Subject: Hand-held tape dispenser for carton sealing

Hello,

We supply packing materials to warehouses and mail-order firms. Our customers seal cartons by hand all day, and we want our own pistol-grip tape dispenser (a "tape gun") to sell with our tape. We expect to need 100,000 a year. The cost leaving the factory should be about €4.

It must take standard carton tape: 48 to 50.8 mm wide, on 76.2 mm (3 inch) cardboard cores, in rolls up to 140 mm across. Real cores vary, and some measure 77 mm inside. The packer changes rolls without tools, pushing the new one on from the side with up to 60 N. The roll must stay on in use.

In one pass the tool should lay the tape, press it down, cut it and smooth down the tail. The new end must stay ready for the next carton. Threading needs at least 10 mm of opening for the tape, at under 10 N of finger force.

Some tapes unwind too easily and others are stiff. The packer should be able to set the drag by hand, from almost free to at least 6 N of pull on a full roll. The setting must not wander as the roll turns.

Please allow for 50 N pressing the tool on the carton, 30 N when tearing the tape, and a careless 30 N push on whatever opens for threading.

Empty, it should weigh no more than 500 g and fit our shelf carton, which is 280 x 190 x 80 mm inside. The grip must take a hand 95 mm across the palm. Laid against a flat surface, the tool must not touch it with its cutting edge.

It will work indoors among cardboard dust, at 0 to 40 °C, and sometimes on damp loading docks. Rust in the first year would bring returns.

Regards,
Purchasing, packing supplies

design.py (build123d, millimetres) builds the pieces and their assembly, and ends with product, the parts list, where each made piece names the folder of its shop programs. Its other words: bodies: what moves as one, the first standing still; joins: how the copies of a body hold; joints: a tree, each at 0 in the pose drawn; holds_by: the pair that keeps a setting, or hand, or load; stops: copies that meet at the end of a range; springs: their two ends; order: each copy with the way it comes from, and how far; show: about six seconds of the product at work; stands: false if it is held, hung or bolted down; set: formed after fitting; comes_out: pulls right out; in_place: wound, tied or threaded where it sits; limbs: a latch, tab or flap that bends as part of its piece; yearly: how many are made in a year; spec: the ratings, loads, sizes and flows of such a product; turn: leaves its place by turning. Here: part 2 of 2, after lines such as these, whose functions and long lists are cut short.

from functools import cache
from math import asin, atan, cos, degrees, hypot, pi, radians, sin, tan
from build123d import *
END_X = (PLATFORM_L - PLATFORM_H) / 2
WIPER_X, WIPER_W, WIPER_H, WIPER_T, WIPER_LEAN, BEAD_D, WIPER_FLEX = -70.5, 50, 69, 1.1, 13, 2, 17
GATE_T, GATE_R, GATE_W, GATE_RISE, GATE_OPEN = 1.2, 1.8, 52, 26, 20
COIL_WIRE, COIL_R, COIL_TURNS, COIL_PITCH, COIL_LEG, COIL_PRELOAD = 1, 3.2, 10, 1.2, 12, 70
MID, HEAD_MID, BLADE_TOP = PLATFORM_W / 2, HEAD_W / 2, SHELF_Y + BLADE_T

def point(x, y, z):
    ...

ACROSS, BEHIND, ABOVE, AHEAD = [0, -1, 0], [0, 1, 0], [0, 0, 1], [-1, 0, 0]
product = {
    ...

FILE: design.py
    "order": [
        {"put": ["Main plate-1"]},
        {"put": ["Spindle-1"], "from": ACROSS, "travel": 10},
        {"group": "handle", "steps": [
            {"put": ["Handle-1"]},
            {"put": ["Soft grip-1"], "in_place": "poured"},  # injected over the handle
            {"put": ["Cap-1"], "from": ACROSS, "travel": 25},
            {"put": ["Gate spring-1"], "from": AHEAD, "travel": 30},
            # The gate goes in and is pinned tipped up, with its spring slack; pressing it down for the roller winds the spring
            {"put": ["Gate-1"], "turn": {"at": point(-END_X, 0, MID), "axis": BEHIND, "angle": COIL_PRELOAD}, "from": AHEAD, "travel": 30},
            {"put": ["Gate pin-1"], "from": BEHIND, "travel": 50}]},
        {"put": ["@handle"], "from": ACROSS, "travel": 20},
        {"put": ["Handle screw-1", "Handle screw-2", "Handle screw-3"], "from": BEHIND, "travel": 20},
        {"put": ["Cross rod-1", "Cross rod-2"], "from": ACROSS, "travel": 60},
        {"put": ["Head screw-1", "Head screw-2"], "from": BEHIND, "travel": 15},
        {"group": "cutter", "steps": [
            {"put": ["Bridge-1"]},
            {"put": ["Blade-1"], "from": ABOVE, "travel": 25},
            {"put": ["Wiper-1"], "from": ABOVE, "travel": 25},
            {"put": ["Blade screw-1", "Blade screw-2"], "from": ABOVE, "travel": 20}]},
        {"put": ["@cutter"], "from": ACROSS, "travel": 60},
        {"group": "roller", "steps": [
            {"put": ["Roller sleeve-1"]},
            {"put": ["Roller core-1"], "from": BEHIND, "travel": 30},
            {"put": ["Roller core-2"], "from": ACROSS, "travel": 30}]},
        {"put": ["@roller"], "from": ACROSS, "travel": 60},
        {"put": ["Cheek plate-1"], "from": ACROSS, "travel": 10},
        {"put": ["Head screw-3", "Head screw-4"], "from": ACROSS, "travel": 15},
        {"put": ["Friction washer-1"], "from": ACROSS, "travel": 55},
        {"put": ["Hub-1"], "from": ACROSS, "travel": 55},
        {"put": ["Spring seat-1"], "from": ACROSS, "travel": 25},
        {"put": ["Brake spring-1"], "from": ACROSS, "travel": 25},
        {"group": "knob", "steps": [{"put": ["Brake bolt-1"]},
                                    {"put": ["Knob-1"], "from": BEHIND, "travel": 25}]},  # moulded round the bolt, not pushed on
        {"put": ["@knob"], "from": ACROSS, "travel": 30},
    ],

    "show": [{"move": {"gate": GATE_OPEN}, "seconds": 0.7}, {"move": {"gate": 0}, "seconds": 0.4},
             {"move": {"brake": 540}, "seconds": 1.2},
             {"move": {"press": 1080, "unwind": 360}, "seconds": 2.5, "steady": True},
             {"move": {"wipe": WIPER_FLEX}, "seconds": 0.7}, {"move": {"wipe": 0}, "seconds": 0.4}],
    "stands": False,
    "spec": {"size": [160, 68, 245], "grams": 450,
             "loads": [{"on": "Roller sleeve-1", "newtons": 50, "way": [0.9, 0, 0.4]}, {"on": "Blade-1", "newtons": 30, "way": [1, 0, 0]},
                       {"on": "Hub-1", "newtons": 20, "way": [-0.6, 0, -0.8]}, {"on": "Hub-1", "newtons": 60, "way": BEHIND},
                       {"joint": "gate", "newtons": 30}]},
}
